**Kick-off: automatic thermal desorber for air laboratories**

Regional environment agencies collect air samples on sorbent tubes and analyse them by gas chromatography. They buy by open tender. They need a benchtop thermal desorber that works through a night's tubes unattended and feeds an existing chromatograph.

**Samples**
- 50 standard tubes, 6.35 mm diameter × 88.9 mm, fetched in any order. A capped tube weighs up to 25 g.
- Tubes stay capped except during their own analysis. A power cut must not drop a tube.

**Analysis**
- Set points up to 400 °C for the tube oven and for the heater of a cold trap.
- The trap must warm at 40 °C/s or faster and be cooled without liquid coolant.
- The sample path from tube to outlet is held at 200 °C, apart from the trap while it is cold.

**Installation**
- At most 480 mm wide, 700 mm deep and 600 mm high; at most 40 kg, for a two-person lift.
- 230 V, 800 W, IEC C14 inlet.
- Gas at 3 bar through 1/8 inch tube; outlet to 1/16 inch tube. Nine-pole serial port and a start signal.
- Indoor laboratory, with operators beside the running machine. Designed to IEC 61010-1: opening the cover over the tube-handling mechanism must cut drives and heaters.

**Service**
- The trap is a consumable. The user changes it without tools and without opening the cabinet.

**Business**
- 120 a year. Factory cost aim €6,000, for a tender price near €15,000.
- We are a sheet-metal and instrument-machining shop. New tooling for the whole product may cost €10,000, and two fitters do all the assembly.

**Design reasoning**

## What the night run demands

Each tube must be found, uncapped, sealed, heated, recapped and returned. The hard cases are a power cut with a tube in the air, 3 bar on a hot seal, and a trap that is cold one moment and at 400 °C seconds later.

## Fitting 50 tubes beside a hot oven

| Choice | Taken | Rejected, and why |
|---|---|---|
| Tube store | Carousel, 262 mm tube circle, one motor | One row at the same 16.5 mm pitch is 825 mm long; a tray needs a second positioning axis |
| Carousel position | In front of the cabinet | Beside it: 276 + 375 = 651 mm, over the 480 allowed |
| Place of desorption | Tube carried to a station | In the carousel, a 25 mm oven leaves 16.5 − 12.5 − 3.2 = 0.8 mm to the next loaded tube and would warm it |
| Trap heating | Ribbon round the trap, in an air gap | Heating the cold block too: about 30 J/K, so 150 W gives only 5 °C/s |
| Covers | Folded steel | Moulds for several large covers exceed the tooling money |

The handler, cap pullers, seals and oven stand left of the carousel on an 8 mm plate, carried by four pillars. Valve and trap sit on a shelf behind and above them; supplies and boards fill the right side.

## Moving a tube without losing it

**Carousel.** Two 4 mm acetal discs hold each tube between spring fingers, whose 5.6 mm mouth is narrower than the tube. A 16:80 belt drive makes one place 200 × 5 / 50 = 20 full motor steps. With an inertia of about 0.03 kg m², reaching 40°/s in 0.1 s needs 0.2 N m; the drive is rated at 2 N m.

**Transfer.** A carriage on a 12 mm rail travels 96 mm, driven by a Tr8×4 screw rated at 50 N. The pull that frees a tube from the fingers must be measured against this and against the jaws' hold.

**Grip.** Springs close the jaws and a cam opens them, so a power cut leaves the tube held. Each spring gives about 32 N at 28 mm from the pivot; at the tube, 53 mm out, that is 17 N. Fully open, a spring gives 46 N, or 86 N at the cam roller. Even at the steepest rise, 2 × 86 N × 0.98 mm = 0.17 N m; the geared motor gives 0.55.

**Caps.** One motor with a left- and right-hand screw draws both caps at once, so their pulls on the tube cancel. The cap rings hold with an estimated 7 N each; the drive is rated at 60 N.

## Sealing and heating

The lower seal lifts the tube 12 mm into the fixed upper seal. A spring sets the force: 10.9 N/mm × 5.8 mm = 63 N. Gas at 3 bar over the 8.1 mm ring groove pushes back with 15 N. The screw is rated at 75 N.

The oven is a nickel-plated copper bar of about 58 g, or 22 J/K, so 150 W heats it at 6.8 °C/s before losses. It floats on two sprung posts, which let it find the tube and press with 2 × 9.7 = 19 N. Its screw drive is rated at 40 N.

A bought six-port valve, rated for 350 °C, directs the gas and turns with 1.2 N m. Its heated block also warms the trap's front union and the post that carries the outlet. The outlet liner has a 0.5 mm bore: 57.5 mm of it holds only 11 microlitres.

## A trap that is cold, then hot

Two thermoelectric modules cool an aluminium block with a 5.5 mm bore. The heater sleeve is 4.4 mm, leaving 0.55 mm of air. Tube and sleeve hold about 2 J/K, so 150 W starts at some 75 °C/s. At 400 °C the gap leaks about 36 W, which still leaves (150 − 36) / 2 = 57 °C/s.

The trap slides out through a brass boss in the rear panel, behind one hand nut.

## Making 120 a year

| Pieces | Material | Process and what it asks |
|---|---|---|
| Cabinet panels, covers | Steel DC01, 1.2 mm; base and deck 2 mm | Laser, brake, powder coat; inside bend radius one thickness |
| Mechanism plate, upright, head plate | 6061, 8 mm | Milled; dowels set them to each other |
| Carriage, yoke, slide arms, cold block | 6061 | Milled, with holes reachable from few sides |
| Carousel discs | Acetal, 4 mm | Milled flat, one seat pattern repeated |
| Jaws, forks | Stainless 303 | Milled |
| Cam | Stainless 420 | Milled, hardened |
| Spindle, guide rods | Stainless 303 | Turned; rods then ground |
| Seal heads | Stainless 316 | Turned; ports milled |
| Oven core | Copper | Milled, nickel-plated |
| Trap boss, oven posts | Brass | Turned |
| Springs | Spring steel | Coiled |
| Boards | FR4 | Etched, soldered |

Cost decides several of these. One slide arm serves both cap pullers and the lower seal, and one side panel fits both sides. The drives are open-loop steppers with home sensors.

Rails, screws, motors, bearings, belt, valve, coolers, heaters, flow controllers, supplies and display are bought.

## Leads that move, leads that don't

The gripper cable and the oven leads hang in loops that follow their strokes; clips hold the gripper's loop and the oven heater's. The lower seal has its own flexible gas line. Fixed looms pass the central wall through 36 mm grommets. The link from upper seal to valve is heated.

## Two fitters, one mechanism

The mechanism is built on its plate on the open bench, then lowered onto the pillars. Bulkhead, wall and front panel follow, then electrics and gas controls. The shelf arrives with valve and cooler fitted. Carousel, gripper and covers come last. The vent housing has a slot round the outlet, so it slides off to the left with the chromatograph line connected.

## Check against the brief

- **50 tubes, any order, 25 g:** layout met; release from the fingers to be tested. An unattended night isn't shown: the time per tube, with the chromatograph's run, has to be worked out.
- **Capped except during analysis:** met by the sequence; recapping to be tested over many cycles.
- **Power cut:** met in the gripper, whose springs hold the tube with 17 N against a weight of 0.25 N; to be tested between the seals, where the lower seal's unpowered screw must not run back; if it does, it needs a finer lead or a brake, which the model lacks.
- **400 °C set points:** to be tested. The rings at the tube's ends must stay much cooler than the oven: the upper is FFKM, good to 320 °C, the lower FKM, to about 200 °C. The heat that the tube carries to them has to be worked out.
- **40 °C/s:** 57 to 75 worked out; to be tested.
- **No liquid coolant:** met, by two thermoelectric modules with air-cooled fins.
- **200 °C path:** to be tested; the outlet above the cabinet and the trap's entry to the cooler are the likely cold spots. Both temperatures must be calculated first, the second over the 18 mm of trap between hot nose and ribbon.
- **Size:** met as drawn, 428 × 614 × 543 mm against 480 × 700 × 600, over carousel, trap nut and outlet union. The cover needed over the carousel may add up to 52 mm of width and 86 mm of depth.
- **Mass:** estimated 32 kg against 40; to be weighed.
- **800 W:** (450 + 100) / 0.88 + 150 = 775 W with both supplies full and the trap firing, at an assumed 88% efficiency and without the transformer's own losses. Not shown: the 25 W left must cover those losses, at nearly twice the transformer's 80 VA. Unless a sum proves that, the controller must hold back the tube oven while the trap fires.
- **Connections:** met with 1/8 inch gas ports, 1/16 inch outlet, C14 inlet, D-sub 9 and M12 start socket; tightness at 3 bar to be tested.
- **IEC 61010-1:** missed. Removing the left cover cuts drives and heaters, but the carousel and gripper move in the open, and the transfer can push with 150 N at its peak, so pinching needs assessment. Before release, both must go under a cover whose opening also cuts drives and heaters; the model does not have this cover. To be worked out are how it opens for loading tubes, what carries it, where its switch sits, and how it keeps fingers from the carousel's underside, which overhangs the pedestal. The whole machine is then to be tested to the standard.
- **Trap change:** met without tools, but it needs about 255 mm free behind the cabinet. The front sealing ring stays inside; replacing it means removing the vent housing and hood, so tests must show how many traps it outlasts.
- **Cost:** not costed; parts and hours are to be priced against the €6,000. Folded covers, shared pieces, bought rails and open-loop drives serve it.
- **Tooling:** not costed; no piece needs a mould, but fixtures count toward the €10,000 and need quotes.
- **Two fitters:** about 2 × 1,700 / 120 = 28 hours a machine; to be tested on the first builds.

Two further points stay open. Without encoders, a lost step may not show until the next home check, so the controller must make one before each tube. Some plugs are alike, such as the seven for solenoids and fans, so each loom's end must be marked with the name of its socket; a misread mark can still swap two, which a routine that works every output in turn must catch before dispatch.

design.py (build123d, millimetres) builds the pieces and their assembly, and ends with product, the parts list, where each made piece names the folder of its shop programs. Its other words: bodies: what moves as one, the first standing still; joins: how the copies of a body hold; joints: a tree, each at 0 in the pose drawn; stops: copies that meet at the end of a range; couples: gears, screws, belts and cables; followers: pushed along until they touch; springs: their two ends; cables: drawn only; order: each copy with the way it comes from, and how far; show: about six seconds of the product at work; limbs: a latch, tab or flap that bends as part of its piece; yearly: how many are made in a year; spec: the ratings, loads, sizes and flows of such a product; drives: what moves each axis; tools: tool points with their payload; unit: two parts of one bought reducer or screw. Part 1 of 6:

FILE: design.py
"""Automatic thermal desorber with a 50-place carousel. x to the right, y to the rear, z up from the bench."""

from functools import cache
from math import atan2, cos, degrees, hypot, radians, sin, sqrt, tan

from build123d import *


UP, DOWN, LEFT, RIGHT, FRONT, BACK = (0, 0, 1), (0, 0, -1), (-1, 0, 0), (1, 0, 0), (0, -1, 0), (0, 1, 0)
PITCH = {1.6: 0.35, 2: 0.4, 2.5: 0.45, 3: 0.5, 4: 0.7, 5: 0.8, 6: 1, 8: 1.25, 10: 1.5}
CLEARANCE = {1.6: 1.8, 2: 2.4, 2.5: 2.9, 3: 3.4, 4: 4.5, 5: 5.5, 6: 6.6}
HEAD = {1.6: 3, 2: 3.8, 2.5: 4.5, 3: 5.5, 4: 7, 5: 8.5, 6: 10}
CLINCH = {3: (4.2, 6.3, 1.5), 4: (5.4, 7.9, 2), 6: (8.7, 11, 4)}  # shank, body, height
PRESS = 0.02  # a dowel's hole is reamed so much under


def seats(normal, *points):
    """Places for screws: on the face under the head, with z toward the head."""
    return [Plane(origin=p, z_dir=normal).location for p in points]


def behind(places, depth):
    """The same places, so much further in and turned round: for nuts."""
    return [at * Pos(0, 0, -depth) * Rot(180, 0, 0) for at in places]


def on(place, places):
    return [place * at for at in places]


def grid(dx, dy, x=0, y=0):
    return [(x + i * dx / 2, y + j * dy / 2) for i in (-1, 1) for j in (-1, 1)]


def ring(d, count, start=0):
    return [(d / 2 * cos(radians(start + 360 * k / count)), d / 2 * sin(radians(start + 360 * k / count))) for k in range(count)]


def level(normal, z, points):
    return seats(normal, *[(x, y, z) for x, y in points])


# ---- Cabinet. Its sheet pieces share one datum: the front left edge, at bench level.
SHEET, HEAVY = 1.2, 2  # the inner bend radius is one thickness
BEND, HEAVY_BEND = 2 * SHEET, 2 * HEAVY
WIDTH, HEIGHT = 375, 515
DEPTH = 300
FOOT_H, FOOT_D, FOOT_SOLE = 20, 42, 33
FLOOR_Z = FOOT_H + HEAVY
RIM_Z = 40  # top of the base's flanges
LOWER_TOP, UPPER_FOOT = 368.5, 369.5  # the seam under the two housings
WALL_L = 125.4
WALL_R = WALL_L + SHEET
WALL_TOP, SHELF_Z = 500, 370
LIP, WIDE_LIP, EAR_TOP = 15, 24, 388  # flanges
COVER_W, COVER_Y, COVER_FRONT_Z, COVER_REAR_Z, COVER_RETURN, COVER_GAP = 123, -210, 346, 364, 36, 0.6
DECK_Z, RECESS_TOP, RECESS_X, RECESS_DEPTH = 158, 271, 176, 20
NOSE_R, BLEND_R, BLEND_ANGLE, BLEND_FLAT = 52, 40, 46, 3
UPPER_MID = (UPPER_FOOT + HEIGHT) / 2
FILTER = (96, 3, 106)  # dust filter behind the vents
VENT_COLUMNS, VENT_ROWS, VENT_DX, VENT_DZ, VENT_D = 9, 13, 9.8, 7.4, (3.8, 5)
HEX_AT, HEX_DX, HEX_DZ, HEX_R, HEX_SLOT, HEX_BRIDGE = (249.2, 281.4), 30.2, 25.4, 14.6, 2.2, 2.4
SIDE_VENTS, SIDE_VENT_AT, SIDE_VENT_DZ, SIDE_VENT = 12, (116, UPPER_MID), 8, (24, 4.5)  # air for the cooler's fins
HEXAGONS = [(HEX_AT[0] + i * HEX_DX, HEX_AT[1] + j * HEX_DZ) for i, j in ((0, 0), (1, 0), (1.5, 1), (2.5, 1), (1, 2), (3, 2))]
BONDS = [((228, 287), 10, 0), ((HEXAGONS[3][0], 284.5), 8, 90)]  # middle, length, angle
SCREEN_X = (WALL_R + WIDTH) / 2
BEZEL, BEZEL_R, BEZEL_T, PICTURE, DISPLAY = (180, 109), 9, 2, (154, 87), (166, 100, 16)
SCREEN_AT = Plane(origin=(SCREEN_X, 0, UPPER_MID), x_dir=RIGHT, z_dir=FRONT).location
CLAMP_REACH, CLAMP_L, CLAMP_HOLES = 91, 60, [(72, -20), (72, 20)]
LAMP, LAMP_HOLES, DIFFUSER_T, LAMP_GAP = (145, 90), grid(135, 80), 8, 8
DIFFUSER_AT = Plane(origin=(288, SHEET + DIFFUSER_T, 307), x_dir=RIGHT, z_dir=FRONT).location
FEET = [(283, -175), (34, -88), (34, 272), (292, 272)]  # all but the first
GROMMET_HOLE, SHELF_HOLE = 36, 18
GROMMETS = [*seats(RIGHT, *[(WALL_R, y, z) for y, z in ((52, 75), (52, 215), (52, 430), (270, 430), (270, 75))]), *seats(BACK, (200, SHEET, 62))]
WINDOW = (22, 112, 48, 320)  # through the bulkhead: x, x, z, z

# ---- Sorbent tubes (1/4 x 3.5 inch standard) and carousel
TUBE_D, TUBE_BORE, TUBE_L = 6.35, 4.95, 88.9
CAP_D, CAP_L, CAP_BORE, CAP_DEPTH = 13.5, 13.5, 6.45, 10
CAP_RING, CAP_GROOVE, CAP_MOUTH = (6, 1.5), (8.85, 2, 4.1), 0.8  # the O-ring is squeezed 17% and holds with about 7 N; its groove: diameter, from, to; the lead-in
CAP_BEVEL = DISC_BEVEL = 1  # a cap that comes back too low rides up onto the disc
PLACES, RING_R = 50, 131
STEP = 360 / PLACES
PICK_X, LINE_Y, PICK_ANGLE = 158, -148, 178.2  # the seat that stands at the handler
AXIS_X, AXIS_Y = PICK_X - RING_R * cos(radians(PICK_ANGLE)), LINE_Y - RING_R * sin(radians(PICK_ANGLE))
CAROUSEL_AT = Pos(AXIS_X, AXIS_Y, 0)
FIRST_AWAY = 6 * STEP  # place 1 stands so far before the handler
FIRST_ANGLE = PICK_ANGLE + FIRST_AWAY
DISC_R, DISC_T, DISC_TOP, DISC_GAP = 135, 4, 246, 58
DISC_FOOT = DISC_TOP - DISC_GAP - 2 * DISC_T
TUBE_Z = DISC_TOP + CAP_DEPTH - TUBE_L / 2
CAP_REACH = TUBE_L / 2 + CAP_L - CAP_DEPTH
SEAT_D, SEAT_MOUTH, SEAT_FLARE, SEAT_RELIEF, SEAT_ROOT = 6.4, 5.6, 8.4, 4.2, 10
SLIT, SLIT_EYE, SLIT_R = 3.2, 8, RING_R - 6.5
DRUM_R, DRUM_T, GROOVE_W, GROOVE_DEPTH = 112, 1.5, 3.4, 1.5
DRUM_GROOVE_R = DRUM_R - DRUM_T - 0.3
DRUM_H = DISC_GAP / 2 + GROOVE_DEPTH
HUB_D, HUB_PILOT, HUB_HOLES, HUB_FOOT, HUB_POCKET = 56, 30, ring(43, 4, 45), 170, (18, 20)
KNOB_D, KNOB_T, KNOB_BOSS, KNOB_TAP = 66, 4, (16, 19), 15

# ---- Mechanism plate and carousel drive
SLAB = 8
PLATE_Z, PLATE_BOX, PLATE_NOSE = 74, (2, 325, -170, -44), 36
PLATE_FOOT = PLATE_Z - SLAB
PILLAR_D, PILLAR_THREAD, PILLARS = 16, 12, [(24, -118), (24, -58), (240, -161), (218, -58)]
BEARING = (15, 32, 9)  # 6002
BEARING_SEAT, BEARING_BORE, SPINDLE_RELIEF = BEARING[0] + 0.005, BEARING[1] + 0.02, BEARING[0] - 0.2
HOUSING_Z, HOUSING_L, HOUSING_D, HOUSING_PILOT, HOUSING_FLANGE, HOUSING_HOLES = 70, 59, 42, 40, (64, 6), ring(53, 4, 45)
SPINDLE_D, SPINDLE_FOOT, SPINDLE_TOP, PULLEY_BORE, PULLEY_Z, KNOB_THREAD = 20, 41, 240, 12, 62, 6
SPINDLE_NECK, SPINDLE_FLAT, CIRCLIP_D, CIRCLIP_GROOVE = DISC_TOP - HUB_POCKET[1] - 2, 11, 14.3, 1.1
DRIVE_PIN, PIN_REACH, PIN_Z, HUB_SLOT, SPINDLE_CENTRE = (4, 20), 14, HUB_FOOT + 4, 7, 4
BELT_PITCH, BELT_W, BELT_T, BELT_TEETH, SMALL_TEETH, LARGE_TEETH, BELT_CENTRES = 3, 9, 0.76, 100, 16, 80, 71.5  # HTD 3M
FLAG_R, FLAG_L = 27, 24
TURN_MOTOR_AT = Pos(AXIS_X, AXIS_Y + BELT_CENTRES, PLATE_Z) * Rot(180, 0, 90)
NEMA = {23: (57, 47.14, 38.1, 4, 5), 17: (42, 31, 22, 3, 4.5), 11: (28, 23, 22, 2.5, 3.5)}  # frame, hole square, pilot, thread, its depth
LIFT_SUNK = 1  # the lift motors' screws are sunk so far
BEARER_X, BEARER_FOOT, BEARER_TOP, BEARER_WEB, BEARER_LIP = (144, 243), (-118, -70), (-156, -29), 11, 19
DECK_HOLES_Y, BEARER_HOLES_Y = (-146, -39), (-108, -80)

# ---- Transfer slide. Its pieces are drawn about the middle of the rail block.
STROKE = 96
MGN = {12: (8, 27, 13, 45.4, 20, 20, 25), 9: (6.5, 20, 10, 28.9, 10, 15, 20)}  # rail height; block width, height, length, holes along, across; rail pitch
CARRIAGE_AT = Pos(PICK_X - 30, LINE_Y, PLATE_Z + MGN[12][2])
TRANSFER_RAIL_L, TRANSFER_RAIL_AT = 150, Pos(81, LINE_Y, PLATE_Z)
CARRIAGE_BOX, CARRIAGE_T, CARRIAGE_H, NUT_WALL, LEAD_Z = (-28, 23, -18, 14), 5, 28, (-4, 4), 17
TRANSFER_LEAD, FINE_LEAD = 4, 2
NUT = {8: (22, 3.5, 10.2, 11.5, ring(16, 4, 45), 3), 5: (18, 3, 8, 7, ring(13, 2, 90), 2.5)}  # flange, its thickness, body, its length, holes, thread
TRANSFER_MOTOR_AT = Plane(origin=(170, LINE_Y, CARRIAGE_AT.position.Z + LEAD_Z), x_dir=UP, z_dir=LEFT).location
BUFFER_D, BUFFER_Y = 6, LINE_Y - 10
BUFFERS = level(UP, PLATE_Z, [(CARRIAGE_AT.position.X + MGN[12][3] / 2 + BUFFER_D / 2, BUFFER_Y), (CARRIAGE_AT.position.X - STROKE - MGN[12][3] / 2 - BUFFER_D / 2, BUFFER_Y)])
POST_W, POST_T, POST_X, POST_LUG = 16, 10, -20, 9

# ---- Gripper, drawn about the tube's axis at the jaws' mid height
GRIP_AT = Pos(PICK_X, LINE_Y, 231)
GRIP_X, GRIP_FRONT, GRIP_REAR, GRIP_INSIDE, GRIP_FLOOR, GRIP_POCKET, GRIP_TOP = (-58, -10), -18, 20, 11.5, (-13, -8), 7, 21
JAW_H, JAW_IN, JAW_OUT, JAW_LIP, JAW_TIP, JAW_EYE = 15.8, 4, 8, 2, 4.8, 9
JAW_OPEN, JAW_SPARE = 2.8, 1  # degrees from open to the tube, and on from there when the jaws are empty
PAD_T, PAD_H, PAD_ANGLE = 0.8, 15, 100
PIVOT_X, PIVOT_Y, PIVOT_D, CAM_X, SPRING_X = -53, 5.5, 4, -38, -25
CAM_R, CAM_LIFT, CAM_Z, CAM_SHAFT, CAM_FLAT, CAM_SCREWS_Z = 3, 0.98, (-7.8, 2), 4, 1.5, (-6, -3.2)  # the screws lie under the rollers' track
ROLLER, ROLLER_RACES, ROLLER_Y, ROLLER_SLOT = (3, 7, 3), (4.3, 4.9), 6.75, (11.6, 3.6)  # bearing 683, on a dowel in a slot through each jaw
JAW_BACK, JAW_STEP = PIVOT_Y + JAW_EYE / 2, (-33.5, -30.5)  # a jaw is as thick as its eye until past the roller
ROLLER_AT = Pos(CAM_X - PIVOT_X, ROLLER_Y - PIVOT_Y, 0)
GRIP_MOTOR, GRIP_PILOT, GRIP_MOTOR_Y, GRIP_SUNK = (20, 34), (8, 1.5), (-7.5, 7.5), 2.8
CAM_TOUCH, CAM_TURN = 71, 90  # the pads meet the tube; the cam stands 0.25 clear of each roller
JAW_SPRING = dict(wire=1, outer=7, active_coils=4.5, free_length=13, fitted_length=8.45)  # 17 N at the tube
GRIP_SWITCH_AT, GRIP_SWITCH, GRIP_SWITCH_HOLES = Pos(-40.6, 15.25, GRIP_FLOOR[1]), (12.8, 6.5, 5.8), [(-3.25, 1.75), (3.25, 1.75)]
PLUNGER_X, PLUNGER, PLUNGER_PRESSED, PLUNGER_SPARE = 4.6, (1.2, 3, 0.6), 0.8, 0.3  # width, height, and its collar; the open rear jaw presses it in
GRIP_LEAD_AT, GRIP_BUSH = (-53, 15), (3, 4, GRIP_FLOOR[1] - GRIP_FLOOR[0])
FACE_T, FACE_BOX, FACE_HOLES = 1.5, (-34, -9, -7, 29), [(-16, 0), (-16, 15)]
FACE_Y, SOCKET_FLOOR = GRIP_FRONT - FACE_T, 2.5
EYE_BOX, EYE_HOLES, SOCKET_BOX, SOCKET_HOLES = (-27, -10, 21.5, 29), [(-23.5, 25), (-13.5, 25)], (-33, -26, 1, 15), [(-29.5, 4), (-29.5, 12)]
POST_HOLES_Z, GRIP_DOWEL_Z, POST_FOOT_Z, POST_DOWEL_Z = (-4, 14), (-10, 8), (10, 22), (4, 16)

# ---- Cap pullers, seals and oven on the upright
CAP_X, SEAL_X = PICK_X - 49, PICK_X - 79
CAP_STROKE, CAP_PUSH, SEAL_STROKE, OVERTRAVEL = 19, 3, 27, 4  # the pullers close by CAP_PUSH to seat the caps; a tube takes 3 of the overtravel
OVEN_PARK, OVEN_STROKE, OVEN_FLOAT = 30, 32, 3  # the oven lies on the tube 2 short of its stop, and its springs take the rest
UPRIGHT_X, UPRIGHT_Y, UPRIGHT_TOP = (8, 121), -96, 300
UPRIGHT_HOLES_X, UPRIGHT_DOWELS_X = (20, 62, 110), (40, 97)
ARM_W, ARM_NOSE, ARM_LEG, ARM_DROP, ARM_BLOCK, ARM_LEAD = 22, 10, 5.5, 30, -20, 28
ARM_BACK = UPRIGHT_Y - MGN[9][2] - LINE_Y
LEAD_Y = LINE_Y + ARM_LEAD
FORK_PLAY, FORK_GAP, FORK_LIP, FORK_W, FORK_TAIL, FORK_HOLES = 0.3, 1.3, 2.6, 19, 16, [(-5.5, 12), (5.5, 12)]  # play round a cap, gap over and under it
FORK_H = CAP_L + 2 * FORK_GAP + FORK_LIP
FORK_RISE = 0.7  # the forks hand a tube back so much higher than it hung, to clear the disc
FORK_Z = TUBE_Z + FORK_RISE
NEST_D, NEST = CAP_D + 2 * FORK_PLAY, 1.6  # the hollow that keeps a loose cap, or the seal's spring; it is deeper than a cap's bevel and crown, so that its wall meets the cap's side
SEAL_D, SOCKET_D, SOCKET_DEPTH, GAS_BORE, FRIT = 16, 6.5, 8, 3, (5.5, 3)
ORING, ORING_GROOVE = (6, 1.5), (8.95, 2.5, 4.7)  # PTFE-coated, squeezed 13% round the tube's lower end; groove: diameter, from, to
FACE_RING, FACE_GROOVE = (5.5, 1.5), (8.1, 6.7, 8.8)  # squeezed 13% round the filter, and 23% by the tube's upper chamfer only, so that the tube comes down again with the lower seal
SEAL_SPACER = (3.2, 6, 5)  # ceramic, between the upper seal and the frame; the tube itself lands on the filter's rim
LOWER_MOUTH, UPPER_MOUTH = TUBE_Z - TUBE_L / 2 - 4, TUBE_Z + TUBE_L / 2 + 4
SEAL_BODY, STEM_D, CLIP_D, CLIP_T, LOWER_PORT, UPPER_PORT, PORT_SEAT, SEAL_HOLES = 20, 6, 5, 0.7, 14, 25.5, 10, [(-4.5, 0), (4.5, 0)]  # a port's seat clears the corners of its fitting
SEAL_SPRING = dict(wire=1.6, outer=13, active_coils=4, free_length=18.8, fitted_length=16)
SEAL_ARM_Z = LOWER_MOUTH - SEAL_BODY - SEAL_SPRING["fitted_length"] + NEST
ARMS = [Pos(CAP_X, LINE_Y, FORK_Z + CAP_REACH + FORK_GAP), Pos(CAP_X, LINE_Y, FORK_Z - CAP_REACH - FORK_GAP) * Rot(0, 180, 0), Pos(SEAL_X, LINE_Y, SEAL_ARM_Z) * Rot(0, 180, 0)]
BLOCKS_Z = [(at * Pos(0, 0, ARM_BLOCK)).position.Z for at in ARMS]
LOWER_SEAL_AT, UPPER_SEAL_AT = Pos(SEAL_X, LINE_Y, LOWER_MOUTH), Pos(SEAL_X, LINE_Y, UPPER_MOUTH)
UPPER_SEAL_L, SEAL_LAGGING = UPRIGHT_TOP - SEAL_SPACER[2] - UPPER_MOUTH, (5, 16, 11.5)  # on the side of the opening: x, x, half width
CAP_RAIL_L, SEAL_RAIL_L, SEAL_RAIL_Z = 135, 95, 143
STOP_PIN, STOP_OFFSET = (3, 12), 8
STOP_REACH = (MGN[9][3] + STOP_PIN[0]) / 2
CAP_RANGE, SEAL_RANGE = (-CAP_PUSH, CAP_STROKE), (0, SEAL_STROKE)
STOPS = [(x + STOP_OFFSET, z + way * dz) for x, z, way, (low, high) in zip((CAP_X, CAP_X, SEAL_X), BLOCKS_Z, (1, -1, 1), (CAP_RANGE, CAP_RANGE, SEAL_RANGE)) for dz in (low - STOP_REACH, high + STOP_REACH)]
BUSH_TOP = (5, 8, 8)
OVEN_Z, OVEN_W, OVEN_BACK, OVEN_NOSE, OVEN_ENDS, OVEN_GROOVE, OVEN_FLARE = 223, 12, 12.5, 2.5, (-26.5, 29.5), 6.5, 1
OVEN_AT = Pos(SEAL_X, LINE_Y + OVEN_PARK, OVEN_Z)
HEATER_D, HEATER_TAB, OVEN_HEATER_L, VALVE_HEATER_L = 6.35, 8, 50, 30
HEATER_SCREW = Pos(HEATER_TAB, 0, 1)
OVEN_HEATER_AT, OVEN_PROBE_AT, OVEN_PROBE = Pos(0, 8.2, OVEN_ENDS[1]), Pos(-4, 3.6, OVEN_ENDS[1]), (1.5, 16)
CASE, CASE_T, CASE_AT, CASE_ENDS, CASE_SLOT = 25, 1.5, Pos(1.5, 5, 0), (-29.5, 35.5), 8.5  # square tube round the lagging; no finger enters its slot
CASE_CEMENT = 0.2  # the bed on each side of the lagging; it takes up the raw tube's scatter
CASE_LAGGING = CASE - 2 * (CASE_T + CASE_CEMENT)
CASE_LEFT, CASE_BACK = CASE_AT.position.X - CASE / 2, CASE_AT.position.Y + CASE / 2
CASE_LEAD_Z, HEATER_BUSH, PROBE_BUSH = OVEN_ENDS[1] + 2, (3.2, 5, 3), (1.8, 2.5, 3)
HEATER_BUSH_AT, PROBE_BUSH_AT = seats(LEFT, *[(CASE_LEFT, at.position.Y, CASE_LEAD_Z) for at in (OVEN_HEATER_AT, OVEN_PROBE_AT)])
OVEN_POST_D, OVEN_POST_L, OVEN_POST_Z, OVEN_POST_GUIDE, OVEN_POST_PLAY, OVEN_POST_TAIL, OVEN_POST_THREAD = 10, 36.5, (-17, 17), 7.2, 0.15, 2.5, 8
OVEN_SPRING = dict(wire=0.7, outer=9, active_coils=6, free_length=26, fitted_length=14)  # the two press with 20 N on a tube
OVEN_REACH = OVEN_POST_L + OVEN_SPRING["fitted_length"]
ROD_D, ROD_PLAY, ROD_THREAD, ROD_X, BUSH = 8, 0.04, 10, (-18, 18), (8, 12, 24)
ROD_Y, ROD_L = UPRIGHT_Y + SLAB, BUSH[2] + OVEN_STROKE
YOKE = (54, 46, 12)
YOKE_AT = Plane(origin=(SEAL_X, OVEN_AT.position.Y + CASE_BACK + OVEN_REACH, OVEN_Z), x_dir=RIGHT, z_dir=BACK).location
END_PLATE, END_SENSOR = (54, 46, 7), (-19, 16)
END_PLATE_AT = Plane(origin=(SEAL_X, ROD_Y + ROD_L, OVEN_Z), x_dir=RIGHT, z_dir=BACK).location
FAN = {80: (25, 71.5, 4), 40: (10, 32, 3)}  # depth, hole square, screw
OVEN_FAN_AT = Plane(origin=(31, ROD_Y, OVEN_Z), x_dir=RIGHT, z_dir=BACK).location
SENSOR_D, SENSOR_PITCH, SENSOR_RISE = 4, 0.5, (2.5, 1.5, 1.5, 5.5)  # each stands so far proud, 0.5 from the steel that it senses
BAND_Z, BAND_L, BAND_WALL, BAND_SCREW = 4, 16, 2.5, seats(FRONT, (-SEAL_D / 2 - 5.5, -4, 8))
LINK_AT, LINK_CUFF = seats(BACK, (SEAL_X, UPRIGHT_Y, UPPER_MOUTH + UPPER_PORT))[0], (4, 18, 24)  # the heated link's sleeve is held, and has its leads, in a cuff in the upright
GUARD_BOX, GUARD_HOLES_Z = (-124, -COVER_GAP, 150, RECESS_TOP - 1), (182, 262)  # y, y, z, z

# ---- Cold trap on the shelf
COOLER_AT = Pos(63, 183, SHELF_Z)
SINK, SINK_HOLES, FIN_HOLES_Y, LID_HOLES_X = (60, 100, 10), grid(24, 72), (-38, 0, 38), (-20, 20)
FIN_BACK, FIN_DEPTH, FIN_T, FIN_PITCH, FINS, FIN_FIRST = 8, 22, 1.2, 4, 24, 10  # fin plates and coolers are bedded in thermal paste
FIN_TOP = FIN_FIRST + (FINS - 1) * FIN_PITCH + FIN_T
TEC, TEC_SUNK, TEC_Y = (30, 7), 0.5, (-19, 19)
COLD_L, COLD_W, COLD_FOOT, COLD_AXIS, COLD_WEB, COLD_SLEEVE, COLD_BORE, COLD_SCALLOP, COLD_BLEND = 76, 40, 2, 30.5, 1.9, 9.4, 5.5, 11, 3
COLD_Z = SINK[2] - TEC_SUNK + TEC[1]
TRAP_Z = COLD_Z + COLD_AXIS
STRIP_X, STRIP_T, STRIP_HEEL, STRIP_HOLES = (15, 29), 4, (2, 0.5), [(24, -30), (24, 30)]
FOAM_TOP, FOAM_T, FOAM_END, FOAM_BORE = 76, 19, 12, 18
LID_TOP, LID_HALF, LID_FOOT = FOAM_TOP + SHEET + 0.4, SINK[0] / 2 - 0.3, 0.4
BAFFLE_Y, BAFFLE_TOP, BAFFLE_LUG, BAFFLE_HOLES = COOLER_AT.position.Y + SINK[1] / 2 + 0.2, HEIGHT - 2, (478, 50), [(248, 490), (272, 490)]  # lug: its foot and length
TRAP_D, TRAP_BORE, TRAP_L, TRAP_HEATER, TRAP_LEAD = 3.2, 2.7, 250, (4.4, 84), 12  # 1/8 inch tube; the ribbon is 74 long, between two terminal rings
PIP_D, PIP_Y = 1.5, (-35, 35)  # three ground ceramic pips at each end keep an air gap of 0.55 between the heater and the cold block's reamed bore
TRAP_NOSE, HEATER_MOUTH = (2.4, 2), (5.7, 5)  # diameter and length; together they catch a trap that comes 1.6 off the axis, and the boss lets it stray 0.7
TRAP_THREAD, TRAP_RELIEF, TRAP_HOLE, TRAP_PASS, TRAP_GLAND = 10, 1.5, 6, 4.2, (5.7, 2)  # M10 x 1; the trap lies only in its heater and in two soft rings
TRAP_UNION_L, TRAP_UNION_NOSE, TRAP_KNOB, TRAP_ENTRY = 20, 2, (14, 12.5), 9.5
BOSS_L, BOSS_NECK, BOSS_D, BOSS_FLOOR, BOSS_PORT_Z, BOSS_THREAD, BOSS_HOLE = 70, (14, 44), 18, 48, 53, 9, 22
BOSS_RING, BOSS_SEAT, TRAP_NUT_L, TRAP_NUT_NOSE, TRAP_NUT_BORE, TRAP_NUT_END = (9, 1.5), (12.5, 1.2), 20, 8, 4.8, 3
BOSS_AT = COOLER_AT * Plane(origin=(0, SINK[1] / 2 + SHEET, TRAP_Z), x_dir=DOWN, z_dir=BACK).location
BOSS_PORT = seats(RIGHT, (BOSS_D / 2 - 1, 0, BOSS_PORT_Z))
COOLER_LEAD_Z = SINK[2] + 5
TRAP_ENDS = [Plane(origin=(0, way[1] * (SINK[1] / 2 + SHEET), TRAP_Z), x_dir=RIGHT, z_dir=way).location for way in (FRONT, BACK)]
# The box is shut: each grommet closes on its leads, and the dry gas leaves only along the trap, which keeps the box some 250 Pa above the room
LEAD_HOLE, COOLER_HOLE, PURGE_BORE, SEALANT = 5, 8, 3.4, 1.5
RIBBON_LEAD, PROBE_LEAD, COOLER_LEAD, COOLER_LEAD_X = 2.4, 1.6, 1.8, (-2, 2)  # the dry gas line is as thick as the probe's lead
LEAD_HOLES, PROBE_HOLES = (on(TRAP_ENDS[1], level(UP, 0, ring(2 * TRAP_LEAD, 2, start))) for start in (90, 0))  # in the lid's rear end
COOLER_HOLES = on(Pos(0, 0, COOLER_LEAD_Z - TRAP_Z), TRAP_ENDS)

# ---- Valve oven. Its block also heats the trap's inlet, the split tee and the outlet
VALVE_AT, VALVE_D, VALVE_HEAD, VALVE_TURN, VALVE_HOLES = Pos(37, 48, SHELF_Z - SHEET), 25, (37, 59), 60, grid(34, 34)
VALVE_PORTS = ring(15, 6, 30)
VALVE_BLOCK, VALVE_NOTCH, VALVE_WING, CORNER_R = (-17, 53, -18, 36), (17, 35, 21), 2, 4.2  # notch for the trap's union: x, x, y; the heater's wing begins at this y
BLOCK_SPACER, BLOCK_THREAD_L, BLOCK_HOLES = (5.5, 35), 9, [(11.5, -13), (5, 31), (49, 31)]  # the block stands on three stainless spacers, which lose 8 W; the valve's head only centres it
VALVE_BLOCK_Z = (SHEET + BLOCK_SPACER[1], VALVE_HEAD[1])
VALVE_HEATER_AT, VALVE_PROBE_AT = Plane(origin=(41, VALVE_WING, 52), x_dir=DOWN, z_dir=FRONT).location, Pos(14, 28, VALVE_HEAD[1])
NOSE_D, NOSE_L, NOSE_SPIGOT, NOSE_LAGGING = 14, 44, 7, (30, 46)
NOSE_AT = seats(BACK, (COOLER_AT.position.X, VALVE_AT.position.Y + VALVE_BLOCK[3], SHELF_Z + TRAP_Z))[0]  # the block's screws are tightened with a trap in place
TRAP_UNION_AT = behind([NOSE_AT], NOSE_SPIGOT - TRAP_UNION_NOSE)[0]
HOOD_BOX, HOOD_TOP, HOOD_FOOT, LINER, RISER = (8, 108, 16, 98), 460, 16, 10, (88, 38)
CHIMNEY_BORE, CHIMNEY_T, CHIMNEY_TOP = (19, 41, 26, 84), 9, HEIGHT - 8  # x, x, y, y; it passes over the outlet union
CHIMNEY_REBATE, CHIMNEY_LID = (4, 2), 7  # width and depth; thickness
OUTLET_AT, OUTLET_SLOT, UNION_Z, UNION_SEAT = Pos(30, 48, HEIGHT + 0.5), 9, 19.5, 3  # the vent housing slides off to the left along its slot, with the line in place
STEM_NECK, STEM_FLANGE, STEM_THREAD, STEM_TAIL, STEM_BORES = 4.76, 11, 6, 26, (2.5, 1.7, 3)  # the bore is wide below and narrow above this height
STEM_COLLAR, STEM_FLATS, STEM_SEAT = (10, -11), 7, -14.5  # the collar's diameter and top; its flats lie in a channel of the post, whose floor is the seat
LINE_D, LINE_BORE = 1.6, 0.5  # 1/16 inch tube. From the split to the union's port it holds 14 microlitres, which the column sweeps in 0.6 s
TEE_AT, TEE_BODY, TEE_REACH, TEE_SEAT = OUTLET_AT * Pos(0, 0, -STEM_TAIL - 16), (14, 8), 14, 1  # its ports end so far from the middle, and so do the tubes in them
TEE_PORTS = seats(DOWN, (0, 0, -TEE_REACH)) + seats(BACK, (0, TEE_REACH, 0)) + seats(UP, (0, 0, TEE_REACH))  # from the valve, to the split, and to the outlet
TEE_POST, TEE_ARM, TEE_POST_HOLES = (16, 22, 34), (9, -20.5, -11.5), [(-4, 28), (4, 28)]  # about the outlet: width, y, y; the arm's nose, underside and top
TEE_POST_FOOT = VALVE_AT.position.Z + VALVE_BLOCK_Z[1] - OUTLET_AT.position.Z
SLOT_COVER_W, SLOT_COVER_FOOT, SLOT_COVER_HOLES = 30, 482, [(OUTLET_AT.position.Y + y, 490) for y in (-8, 8)]
SHELF_GROMMETS = level(UP, SHELF_Z, [RISER, (COOLER_AT.position.X, 116), (COOLER_AT.position.X, 252)])

# ---- Gas controls and electrics
MANIFOLD, SOLENOID_Y, GALLERY, CAVITY = (24, 100, 28), (-36, -14, 14, 36), (4.2, 13), 9  # gallery: x, z
MANIFOLD_AT = Pos(WALL_L - MANIFOLD[0] / 2, 185, 208)
SEAT_BORE, SEAT_RING, FEED_X = (4, 4), (2, 1), 3.5  # under each cavity; the ring on a valve's nose parts its two ports
SEAT_LEAD, SEAT_LEAD_ANGLE = 0.3, 30  # the lead-in that takes this ring into its bore
SOLENOID_RING, SOLENOID_GLAND = (10, 1.5), (14, 1.15)  # squeezed 23% under a valve's hexagon, it shuts the cavity off from the room
PORT_WASHER, PORT_THREAD, FITTING_HEX, FITTING_L = (5.2, 7.4, 1), 4.5, 8, 11  # DIN 7603 A, soft copper: it seals each M5 port, hot or cold
MFC, MFC_AT, MFC_HOLES = (25, 76, 95), [Pos(x, 165, FLOOR_Z) for x in (35, 80)], [(0, -28), (0, 28)]
CARTRIDGE_AT, CARTRIDGE, CLIP_Z = Pos(WALL_L - 16, 266, 110), (22, 80), (20, 60)
SUPPLY_24, SUPPLY_24_AT, SUPPLY_24_HOLES = (124, 225, 35), Pos(212, 172, FLOOR_Z), grid(50, 150)
SUPPLY_12, SUPPLY_12_AT, SUPPLY_12_HOLES = (30, 129, 97), Pos(297, 195, FLOOR_Z), [(0, -40), (0, 40)]
TOROID, TOROID_AT = (85, 40), Pos(324, 70, FLOOR_Z)
RELAY, RELAY_AT, RELAY_HOLES = (45, 58, 23), [Pos(342, y, FLOOR_Z) for y in (152, 214)], [(0, -23.8), (0, 23.8)]
TERMINAL, TERMINAL_AT, TERMINAL_HOLES = (48, 36, 24), Pos(342, 270, FLOOR_Z), [(-16, 12), (16, 12)]
SAFETY, SAFETY_AT, SAFETY_HOLES = (56, 28, 30), Pos(245, 42, FLOOR_Z), [(-23, 0), (23, 0)]
LUG = 4  # under the screws of relays, terminal block, slot sensor and cover switch
CABLE_CLIPS = [Pos(90, -178, FLOOR_Z) * Rot(0, 0, 90), Pos(84, -104, UPRIGHT_TOP + SLAB)]  # hold the loops of gripper and oven heater
EARTH_AT, SWITCH_AT, SWITCH_HOLES = Pos(310, 287, FOOT_H), Pos(60, -195, FLOOR_Z), [(-11, 0), (11, 0)]
SLOT_SENSOR_AT, SLOT_SENSOR_HOLES = Pos(AXIS_X, AXIS_Y + FLAG_R, FLOOR_Z) * Rot(0, 0, 90), [(-10, 0), (10, 0)]
BOARD, BOARD_T, BOARD_R, BOARD_HOLES, STANDOFF_L = (170, 100), 1.6, 3, [*grid(160, 90), (0, -45), (0, 45)], 10
BOARD_AT = {name: Plane(origin=(WALL_L + STANDOFF_L, 160, z), x_dir=BACK, z_dir=RIGHT).location for name, z in (("Heater board", 160), ("Driver board", 285), ("Main board", 430))}

MOTORS = ("grip", "seal", "uncap", "oven", "valve", "transfer", "carousel")
PLUGS = {  # the middle of each connector on its board
    "Heater board": {**{name: (-75, 19 * k - 33) for k, name in enumerate(("oven", "band", "valve", "link"))}, "line": (-44, -12),
                     "motors": (-56, 40), "control": (-24, 38), "logic": (16, 40), "supply": (60, -38), "cover": (-12, -42), "safety": (-48, -42), "trap": (-37, -42), "coolers": (-26, -42),
                     **{f"fan {k + 1}": (32 + 14 * k, 42) for k in range(3)}, **{f"solenoid {k + 1}": (78, 28 - 12 * k) for k in range(4)}},
    "Driver board": {"supply": (-62, 38), "control": (-24, 38), **{name: (22 * k - 66, -32) for k, name in enumerate(MOTORS)}},
    "Main board": {"heaters": (-58, -38), "drivers": (-22, -38), "supply": (16, -40), "flow 1": (36, -42), "flow 2": (56, -42), "slot": (-14, 42), "lamp": (16, 42), "display": (34, 42), "pressure": (56, 42), "serial": (78, -12), "start": (78, 14),
                   **{f"home {k + 1}": (14 * k - 68, 42) for k in range(4)}, "oven": (-78, -29), "trap": (-78, -11), **{name: (-78, 10.5 * k + 3) for k, name in enumerate(("band", "valve", "link", "line"))}},
    "Lamp board": {"supply": (-54, 30)},
}


def rear(x, z):
    """A place on the outside of the rear panel."""
    return Plane(origin=(x, DEPTH, z), x_dir=LEFT, z_dir=BACK).location


REAR_FANS = [rear(63, 470), rear(290, 440)]
SERVICE_AT = rear(COOLER_AT.position.X, SHELF_Z + TRAP_Z)  # with its nut off, the trap stands 15 proud here, to be drawn out
REGULATOR_AT, REGULATOR, REGULATOR_KNOB, REGULATOR_HOLES = rear(60, 160), (36, 28, 40), 18, [(-14, 0), (14, 0)]  # sets the column's pressure while the split is open
REGULATOR_PORTS = level(DOWN, -SHEET - REGULATOR[2] - 11, [(-9, 0), (9, 0)])  # in, out
INLET_AT, INLET_CUT, INLET_HOLES = rear(335, 140), (28, 48), [(-20, 0), (20, 0)]  # IEC 60320 C14
SERIAL_AT, SERIAL_CUT, SERIAL_SHELL, SERIAL_HOLES = rear(200, 420), (19.2, 11), (16, 8), [(-12.5, 0), (12.5, 0)]  # D-sub 9; the cut-out passes the plug's shell
REAR_EARTH_AT = rear(300, 100) * Rot(180, 0, 0)
START_AT = rear(200, 455)  # M12 socket for the chromatograph's start signal
LINE_AT = rear(228, 455)  # M12 socket for the heated transfer line, whose cuff covers the outlet union
GAS_PORTS = [rear(x, 70) for x in (35, 70, 105)]  # 1/8 inch tube: purge, carrier, vent

# ---- Screws of the cabinet: M3 into clinch nuts but for those of deck and recess
SIDE_Y = (9.5, DEPTH - 9.5)
SHELF_SCREW_Z, RIM_SCREW_Z, REAR_LIP_X = SHELF_Z - 12, 32, WALL_L + 10
WALL_FEET = level(DOWN, FOOT_H, [(REAR_LIP_X, y) for y in (50, 150, 250)])
BULKHEAD_FEET = level(DOWN, FOOT_H, [(x, SIDE_Y[0]) for x in (30, 100)])
PANEL_FEET = level(DOWN, FOOT_H, [(x, SIDE_Y[0]) for x in (170, 260, 345)])
SPLIT_SCREWS = seats(LEFT, *[(WALL_L - SHEET, 19, z) for z in (70, 135, 295, 335)])
SHELF_FRONT = seats(FRONT, *[(x, 0, SHELF_SCREW_Z) for x in (35, 100)])
SHELF_SIDE = seats(RIGHT, *[(WALL_R, y, SHELF_SCREW_Z) for y in (100, 250)])
SHELF_REAR = seats(BACK, (70, DEPTH, SHELF_SCREW_Z))
REAR_TO_BASE = seats(BACK, *[(x, DEPTH, RIM_SCREW_Z) for x in (60, 190, 315)])
REAR_TO_WALL = seats(BACK, *[(REAR_LIP_X, DEPTH, z) for z in (120, 300, 480)])
SIDE_Z, HOUSING_FRONT_Z, HOUSING_REAR_Z = (70, 340), 380, (390, 495)


def both_sides(*points):
    return seats(LEFT, *[(0, y, z) for y, z in points]), seats(RIGHT, *[(WIDTH, y, z) for y, z in points])


SIDE_FRONT = both_sides(*[(SIDE_Y[0], z) for z in SIDE_Z])
SIDE_REAR = both_sides(*[(SIDE_Y[1], z) for z in SIDE_Z])
SIDE_FOOT = both_sides((DEPTH / 2, RIM_SCREW_Z))
UPPER_FRONT = both_sides((SIDE_Y[0], HOUSING_FRONT_Z))
UPPER_REAR = both_sides(*[(SIDE_Y[1], z) for z in HOUSING_REAR_Z])
UPPER_TOP = [level(UP, HEIGHT, [(x, SIDE_Y[1])]) for x in (WALL_L - 20, WALL_R + 30)]
COVER_FOOT = seats(LEFT, *[(0, y, RIM_SCREW_Z) for y in (-185, -25)])
COVER_HEAD = seats(LEFT, (0, UPRIGHT_Y - 6, UPRIGHT_TOP + SLAB / 2))
DECK_SCREWS = level(UP, DECK_Z, [(x, y) for x in BEARER_X for y in DECK_HOLES_Y])
RECESS_SCREW = level(UP, DECK_Z, [(137, 14)])
HOOD_SCREWS = level(UP, SHELF_Z + SHEET, [(HOOD_BOX[1] + 9, y) for y in (28, 86)])
BAFFLE_SCREWS = seats(LEFT, *[(WALL_L - SHEET, y, z) for y, z in BAFFLE_HOLES])
SLOT_COVER_SCREWS = seats(RIGHT, *[(WALL_R, y, z) for y, z in SLOT_COVER_HOLES])
CLIP_SCREWS = seats(LEFT, *[(WALL_L - 2, CARTRIDGE_AT.position.Y, CARTRIDGE_AT.position.Z + z) for z in CLIP_Z])
INLET_SCREWS = on(INLET_AT, level(UP, 2, INLET_HOLES))

# ---- Screws of the mechanism and of the units
FOOT_SCREWS = level(DOWN, FOOT_H - 8, FEET)
PILLAR_FEET, PILLAR_HEADS = level(DOWN, FOOT_H, PILLARS), level(UP, PLATE_Z, PILLARS)
BEARER_SCREWS = level(DOWN, PLATE_FOOT, [(x, y) for x in BEARER_X for y in BEARER_HOLES_Y])
HOUSING_SCREWS = on(CAROUSEL_AT, level(UP, PLATE_Z + HOUSING_FLANGE[1], HOUSING_HOLES))
DISC_AT = [CAROUSEL_AT * Pos(0, 0, DISC_TOP) * Rot(0, 0, FIRST_ANGLE) * Rot(180, 0, 0), CAROUSEL_AT * Pos(0, 0, DISC_FOOT) * Rot(0, 0, FIRST_ANGLE)]
DISC_SCREWS = [on(at, level(DOWN, 0, HUB_HOLES)) for at in DISC_AT]


def motor_screws(nema, plate):
    """Through a plate that lies on the motor's face, in the motor's coordinates."""
    return level(UP, plate, grid(NEMA[nema][1], NEMA[nema][1]))


def rail_holes(size, length):
    count = int((length - 10) // MGN[size][6]) + 1
    return [((k - (count - 1) / 2) * MGN[size][6], 0) for k in range(count)]


def upright(x, z):
    """A place on the upright's face, with x upward."""
    return Plane(origin=(x, UPRIGHT_Y, z), x_dir=UP, z_dir=FRONT).location


CAP_RAIL_AT, SEAL_RAIL_AT = upright(CAP_X, FORK_Z), upright(SEAL_X, SEAL_RAIL_Z)
LIFT_MOTORS = [Pos(x, LEAD_Y, PLATE_FOOT) for x in (CAP_X, SEAL_X)]
LIFT_MOTOR_SCREWS = [s for at in LIFT_MOTORS for s in on(at, motor_screws(11, SLAB - LIFT_SUNK))]
GUARD_SCREWS = seats(RIGHT, *[(UPRIGHT_X[1] + HEAVY, UPRIGHT_Y + SLAB / 2, z) for z in GUARD_HOLES_Z])
OVEN_MOTOR_AT = END_PLATE_AT * Pos(0, 0, END_PLATE[2]) * Rot(0, 180, 0)
TRANSFER_RAIL_SCREWS = on(TRANSFER_RAIL_AT, level(UP, 3.5, rail_holes(12, TRANSFER_RAIL_L)))
LIFT_RAIL_SCREWS = on(CAP_RAIL_AT, level(UP, 3, rail_holes(9, CAP_RAIL_L))) + on(SEAL_RAIL_AT, level(UP, 3, rail_holes(9, SEAL_RAIL_L)))
CARRIAGE_SCREWS = level(UP, CARRIAGE_T, grid(*MGN[12][4:6]))
TRANSFER_NUT_AT = Plane(origin=(NUT_WALL[1], 0, LEAD_Z), x_dir=UP, z_dir=RIGHT).location
TRANSFER_NUT_SCREWS = on(TRANSFER_NUT_AT, level(DOWN, NUT_WALL[0] - NUT_WALL[1], NUT[8][4]))
BRACKET_HOLES_Y = (-12, 12)
BRACKET_SCREWS = level(DOWN, PLATE_FOOT, [(TRANSFER_MOTOR_AT.position.X - SLAB / 2, LINE_Y + y) for y in BRACKET_HOLES_Y])
POST_FOOT_SCREWS = seats(FRONT, *[(POST_X, CARRIAGE_BOX[2] - POST_T, z) for z in POST_FOOT_Z])
POST_DOWELS = seats(FRONT, *[(POST_X, CARRIAGE_BOX[2], z) for z in POST_DOWEL_Z])
POST_HEAD_SCREWS = seats(FRONT, *[(GRIP_X[0] + POST_W / 2, GRIP_FRONT - POST_T, z) for z in POST_HOLES_Z])
GRIP_DOWELS = seats(FRONT, *[(GRIP_X[0] + POST_W / 2, GRIP_FRONT, z) for z in GRIP_DOWEL_Z])
FACE_SCREWS, EYE_SCREWS = (seats(FRONT, *[(x, FACE_Y, z) for x, z in holes]) for holes in (FACE_HOLES, EYE_HOLES))
SOCKET_SCREWS = seats(FRONT, *[(x, FACE_Y - SOCKET_FLOOR, z) for x, z in SOCKET_HOLES])
GRIP_MOTOR_SCREWS = level(UP, GRIP_FLOOR[1] - GRIP_SUNK, [(CAM_X, y) for y in GRIP_MOTOR_Y])
GRIP_SWITCH_SCREWS = on(GRIP_SWITCH_AT, level(UP, GRIP_SWITCH[2], GRIP_SWITCH_HOLES))
CAM_SCREWS = seats(BACK, *[(0, CAM_FLAT + 2.5, z) for z in CAM_SCREWS_Z])
PIVOTS = level(UP, GRIP_FLOOR[1], [(PIVOT_X, PIVOT_Y), (PIVOT_X, -PIVOT_Y)])
UPRIGHT_SCREWS = level(DOWN, PLATE_FOOT, [(x, UPRIGHT_Y + SLAB / 2) for x in UPRIGHT_HOLES_X])
UPRIGHT_DOWELS = level(UP, PLATE_Z, [(x, UPRIGHT_Y + SLAB / 2) for x in UPRIGHT_DOWELS_X])
HEAD_SCREWS, HEAD_DOWELS = on(Pos(0, 0, UPRIGHT_TOP - PLATE_FOOT + SLAB), behind(UPRIGHT_SCREWS, 0)), on(Pos(0, 0, UPRIGHT_TOP - PLATE_Z), UPRIGHT_DOWELS)
ARM_SCREWS = seats(FRONT, *[(x, ARM_BACK - ARM_LEG, z) for x, z in grid(MGN[9][5], MGN[9][4], 0, ARM_BLOCK)])
ARM_NUT_AT = Pos(0, ARM_LEAD, SLAB)
ARM_NUT_SCREWS = on(ARM_NUT_AT, level(UP, NUT[5][1], NUT[5][4]))
FORK_SCREWS = level(UP, SLAB, FORK_HOLES)
UPPER_SEAL_SCREWS = on(Pos(SEAL_X, LINE_Y, 0), level(UP, UPRIGHT_TOP + SLAB, SEAL_HOLES))
ROD_FRONT = seats(FRONT, *[(SEAL_X + x, UPRIGHT_Y, OVEN_Z) for x in ROD_X])
ROD_REAR = level(UP, END_PLATE[2], [(x, 0) for x in ROD_X])
OVEN_POST_SEATS = seats(BACK, *[(0, CASE_BACK, z) for z in OVEN_POST_Z])
OVEN_NUT_SCREWS = level(DOWN, 0, NUT[5][4])
OVEN_FAN_SCREWS = on(OVEN_FAN_AT, level(UP, FAN[40][0], grid(FAN[40][1], FAN[40][1])))
SENSOR_SEATS = [*level(UP, PLATE_Z, [(CARRIAGE_AT.position.X - STROKE - 12, LINE_Y + 10)]),
                *seats(FRONT, (CAP_X - STOP_OFFSET, UPRIGHT_Y, BLOCKS_Z[0] + CAP_STROKE + 8), (SEAL_X - STOP_OFFSET, UPRIGHT_Y, BLOCKS_Z[2] - 8)),
                *on(END_PLATE_AT, level(DOWN, 0, [END_SENSOR]))]
HOME_SENSORS = [at * Pos(0, 0, rise) for at, rise in zip(SENSOR_SEATS, SENSOR_RISE)]
VALVE_SCREWS = on(VALVE_AT, level(UP, SHEET, VALVE_HOLES))
BLOCK_FEET, BLOCK_SCREWS = on(VALVE_AT, level(UP, SHEET, BLOCK_HOLES)), level(UP, VALVE_BLOCK_Z[1], BLOCK_HOLES)
TEE_POST_SCREWS = level(DOWN, TEE_POST_FOOT - VALVE_BLOCK_Z[1] + VALVE_BLOCK_Z[0], TEE_POST_HOLES)
SINK_SCREWS = level(DOWN, -SHEET, SINK_HOLES)
FIN_SCREWS = [at for way, normal in ((-1, LEFT), (1, RIGHT)) for at in seats(normal, *[(way * (SINK[0] / 2 + FIN_BACK), y, SINK[2] / 2) for y in FIN_HOLES_Y])]
LID_SCREWS = [at for way, normal in ((-1, FRONT), (1, BACK)) for at in seats(normal, *[(x, way * (SINK[1] / 2 + SHEET), SINK[2] / 2) for x in LID_HOLES_X])]

STRIP_SCREWS = level(UP, COLD_Z + COLD_FOOT + STRIP_T, [(way * x, y) for way in (-1, 1) for x, y in STRIP_HOLES])
MANIFOLD_SCREWS = seats(RIGHT, *[(MANIFOLD[0] / 2 + SHEET, 0, z) for z in (7, 21)])
SOLENOID_SEATS = level(UP, MANIFOLD[2], [(0, y) for y in SOLENOID_Y])
MANIFOLD_OUTLETS = level(DOWN, 0, [(0, y) for y in SOLENOID_Y])
MANIFOLD_ENDS = seats(FRONT, (GALLERY[0], -MANIFOLD[1] / 2, GALLERY[1])) + seats(BACK, (GALLERY[0], MANIFOLD[1] / 2, GALLERY[1]))
PRESSURE_SEAT = seats(LEFT, (-MANIFOLD[0] / 2, SOLENOID_Y[0], GALLERY[1]))
LOWER_PORT_AT, UPPER_PORT_AT = seats(LEFT, (1 - SEAL_D / 2, 0, -LOWER_PORT)), seats(BACK, (0, SEAL_D / 2 - 1, UPPER_PORT))


def under(place, holes):
    """Screws from below, through the base into a unit that stands on it."""
    return on(place, level(DOWN, -HEAVY, holes))


UNIT_SCREWS = [*under(SUPPLY_24_AT, SUPPLY_24_HOLES), *under(SUPPLY_12_AT, SUPPLY_12_HOLES), *[s for at in MFC_AT for s in under(at, MFC_HOLES)]]
LUG_SCREWS = [s for at, holes in ((TERMINAL_AT, TERMINAL_HOLES), (SAFETY_AT, SAFETY_HOLES), *[(at, RELAY_HOLES) for at in RELAY_AT]) for s in on(at, level(UP, LUG, holes))]
SWITCH_SCREWS = on(SWITCH_AT, level(UP, LUG, SWITCH_HOLES)) + on(SLOT_SENSOR_AT, level(UP, LUG, SLOT_SENSOR_HOLES))
TOROID_SCREW = under(TOROID_AT, [(0, 0)])
REAR_FAN_SCREWS = [s for at in REAR_FANS for s in on(at, level(UP, 0, grid(FAN[80][1], FAN[80][1])))]
SERIAL_SCREWS = on(SERIAL_AT, level(UP, 0, SERIAL_HOLES))
REGULATOR_SCREWS = on(REGULATOR_AT, level(UP, 0, REGULATOR_HOLES))
BOARD_SCREWS = [s for at in BOARD_AT.values() for s in on(at, level(UP, BOARD_T, BOARD_HOLES))]
STANDOFFS = [at * Pos(0, 0, -BOARD_T - STANDOFF_L) for at in BOARD_SCREWS]
CLAMP_AT = [SCREEN_AT, SCREEN_AT * Rot(0, 0, 180)]
CLAMP_SCREWS = level(DOWN, -DISPLAY[2] - SHEET, CLAMP_HOLES)
LAMP_AT = DIFFUSER_AT * Pos(0, 0, -LAMP_GAP - BOARD_T)


# ======== Features

CUT = Mode.SUBTRACT
LOW = (Align.CENTER, Align.CENTER, Align.MIN)
HIGH = (Align.CENTER, Align.CENTER, Align.MAX)


def block(x0, x1, y0, y1, z0, z1, mode=Mode.ADD):
    with Locations(((x0 + x1) / 2, (y0 + y1) / 2, (z0 + z1) / 2)):
        Box(abs(x1 - x0), abs(y1 - y0), abs(z1 - z0), mode=mode)


def rod(d, z0, z1, mode=Mode.ADD):
    with Locations((0, 0, min(z0, z1))):
        Cylinder(d / 2, abs(z1 - z0), align=LOW, mode=mode)


def hexagon(across, z0, z1, mode=Mode.ADD):
    with BuildSketch(Plane.XY.offset(z0)) as section:
        RegularPolygon(across / 2, 6, major_radius=False)
    extrude(section.sketch, amount=z1 - z0, mode=mode)


def turned(*profile, mode=Mode.ADD):
    """A body about z through (diameter, z) corners."""
    with BuildSketch(Plane.XZ) as section:
        Polygon(*[(d / 2, z) for d, z in profile], align=None)
    revolve(section.sketch, axis=Axis.Z, mode=mode)


def drill(places, d, depth=8, point=False):
    """Holes from the places inward; point: they end in the drill's cone."""
    with Locations(*places):
        Cylinder(d / 2, depth, align=HIGH, mode=CUT)
    if point:
        with Locations(*behind(places, depth)):
            Cone(d / 2, 0, d / 2 / tan(radians(70)), align=LOW, mode=CUT)


def tap(places, d, depth, skip=0, pitch=None):
    """Blind threads that begin skip below the places, with three pitches of core hole under them."""
    pitch = pitch or PITCH[d]
    drill(places, d, skip + depth)
    drill(places, d - pitch, skip + depth + 3 * pitch, point=True)


def lead_in(places, d, size=0.5, depth=None):
    with Locations(*places):
        Cone(d / 2, d / 2 + size, depth or size, align=HIGH, mode=CUT)


def countersink(places, d):
    """For ISO 10642 heads."""
    drill(places, CLEARANCE[d], 12)
    lead_in(places, d, 0.62 * d)


def window(place, width, height, radius, depth=8):
    with BuildSketch(Plane(place)) as opening:
        RectangleRounded(width, height, radius)
    extrude(opening.sketch, amount=-depth, mode=CUT)


def flange(start, end, back, leg, height=0, t=SHEET):
    """A bend on the outer corner line start-end, and its leg; back runs along the parent sheet."""
    start, end, back, leg = (Vector(v) for v in (start, end, back, leg))
    angle = back.get_angle(leg)
    setback = 2 * t / tan(radians(angle / 2))
    with BuildSketch(Plane(origin=start, x_dir=back, z_dir=back.cross(leg))) as section:
        with Locations((setback, 2 * t)):
            Circle(2 * t)
            Circle(t, mode=CUT)
        Polygon((0, 0), (setback, 0), (setback, 2 * t), (setback * cos(radians(angle)), setback * sin(radians(angle))), align=None, mode=Mode.INTERSECT)
        if height:
            with Locations(Rot(0, 0, angle) * Pos(setback, 0)):
                Rectangle(height - setback, t, align=(Align.MIN, Align.MAX))
    extrude(section.sketch, amount=(end - start).length, dir=(end - start).normalized())


# ======== Cabinet

NUT_HOLE = CLINCH[3][0]
PEDESTAL_Y = AXIS_Y - (NOSE_R + BLEND_R) * cos(radians(BLEND_ANGLE)) + BLEND_R + BLEND_FLAT * sin(radians(BLEND_ANGLE))


def pedestal_plan(inset, left, back):
    """The pedestal from above: right wall, round nose, hollow blend, flat front."""
    with BuildSketch() as plan:
        with BuildLine():
            wall = Line((AXIS_X + NOSE_R - inset, back), (AXIS_X + NOSE_R - inset, AXIS_Y))
            nose = JernArc(wall @ 1, wall % 1, NOSE_R - inset, -90 - BLEND_ANGLE)
            flat = Line(nose @ 1, nose @ 1 + (nose % 1) * BLEND_FLAT)
            blend = JernArc(flat @ 1, flat % 1, BLEND_R + inset, BLEND_ANGLE)
            Polyline(blend @ 1, (left, PEDESTAL_Y + inset), (left, back), wall @ 0)
        make_face()
    return plan.sketch


@cache
def make_base():
    left, right, back = SHEET, WIDTH - SHEET, DEPTH - SHEET
    with BuildPart() as base:
        block(left + HEAVY_BEND, right - HEAVY_BEND, 0, back - HEAVY_BEND, FOOT_H, FLOOR_Z)
        block(left + HEAVY_BEND, COVER_W - 2.5, COVER_Y + 1.7, 0, FOOT_H, FLOOR_Z)
        extrude(Pos(0, 0, FOOT_H) * pedestal_plan(SHEET + 0.4, COVER_W - 3, 0), amount=HEAVY, dir=UP)
        flange((left, COVER_Y + 10, FOOT_H), (left, DEPTH - 20, FOOT_H), RIGHT, UP, RIM_Z - FOOT_H, HEAVY)
        flange((right, 20, FOOT_H), (right, DEPTH - 20, FOOT_H), LEFT, UP, RIM_Z - FOOT_H, HEAVY)
        flange((20, back, FOOT_H), (WIDTH - 20, back, FOOT_H), FRONT, UP, RIM_Z - FOOT_H, HEAVY)
        drill(REAR_TO_BASE + SIDE_FOOT[0] + SIDE_FOOT[1] + COVER_FOOT, NUT_HOLE, 4)
        drill(SWITCH_SCREWS, NUT_HOLE)
        drill(LUG_SCREWS, CLINCH[4][0])
        drill(WALL_FEET + BULKHEAD_FEET + PANEL_FEET, CLEARANCE[3])
        drill(UNIT_SCREWS, CLEARANCE[4])
        drill(PILLAR_FEET, CLEARANCE[5])
        drill(TOROID_SCREW, CLEARANCE[6])
        drill(FOOT_SCREWS, CLINCH[6][0], 12)
        drill(behind([EARTH_AT], 0), 4)
    return base.part
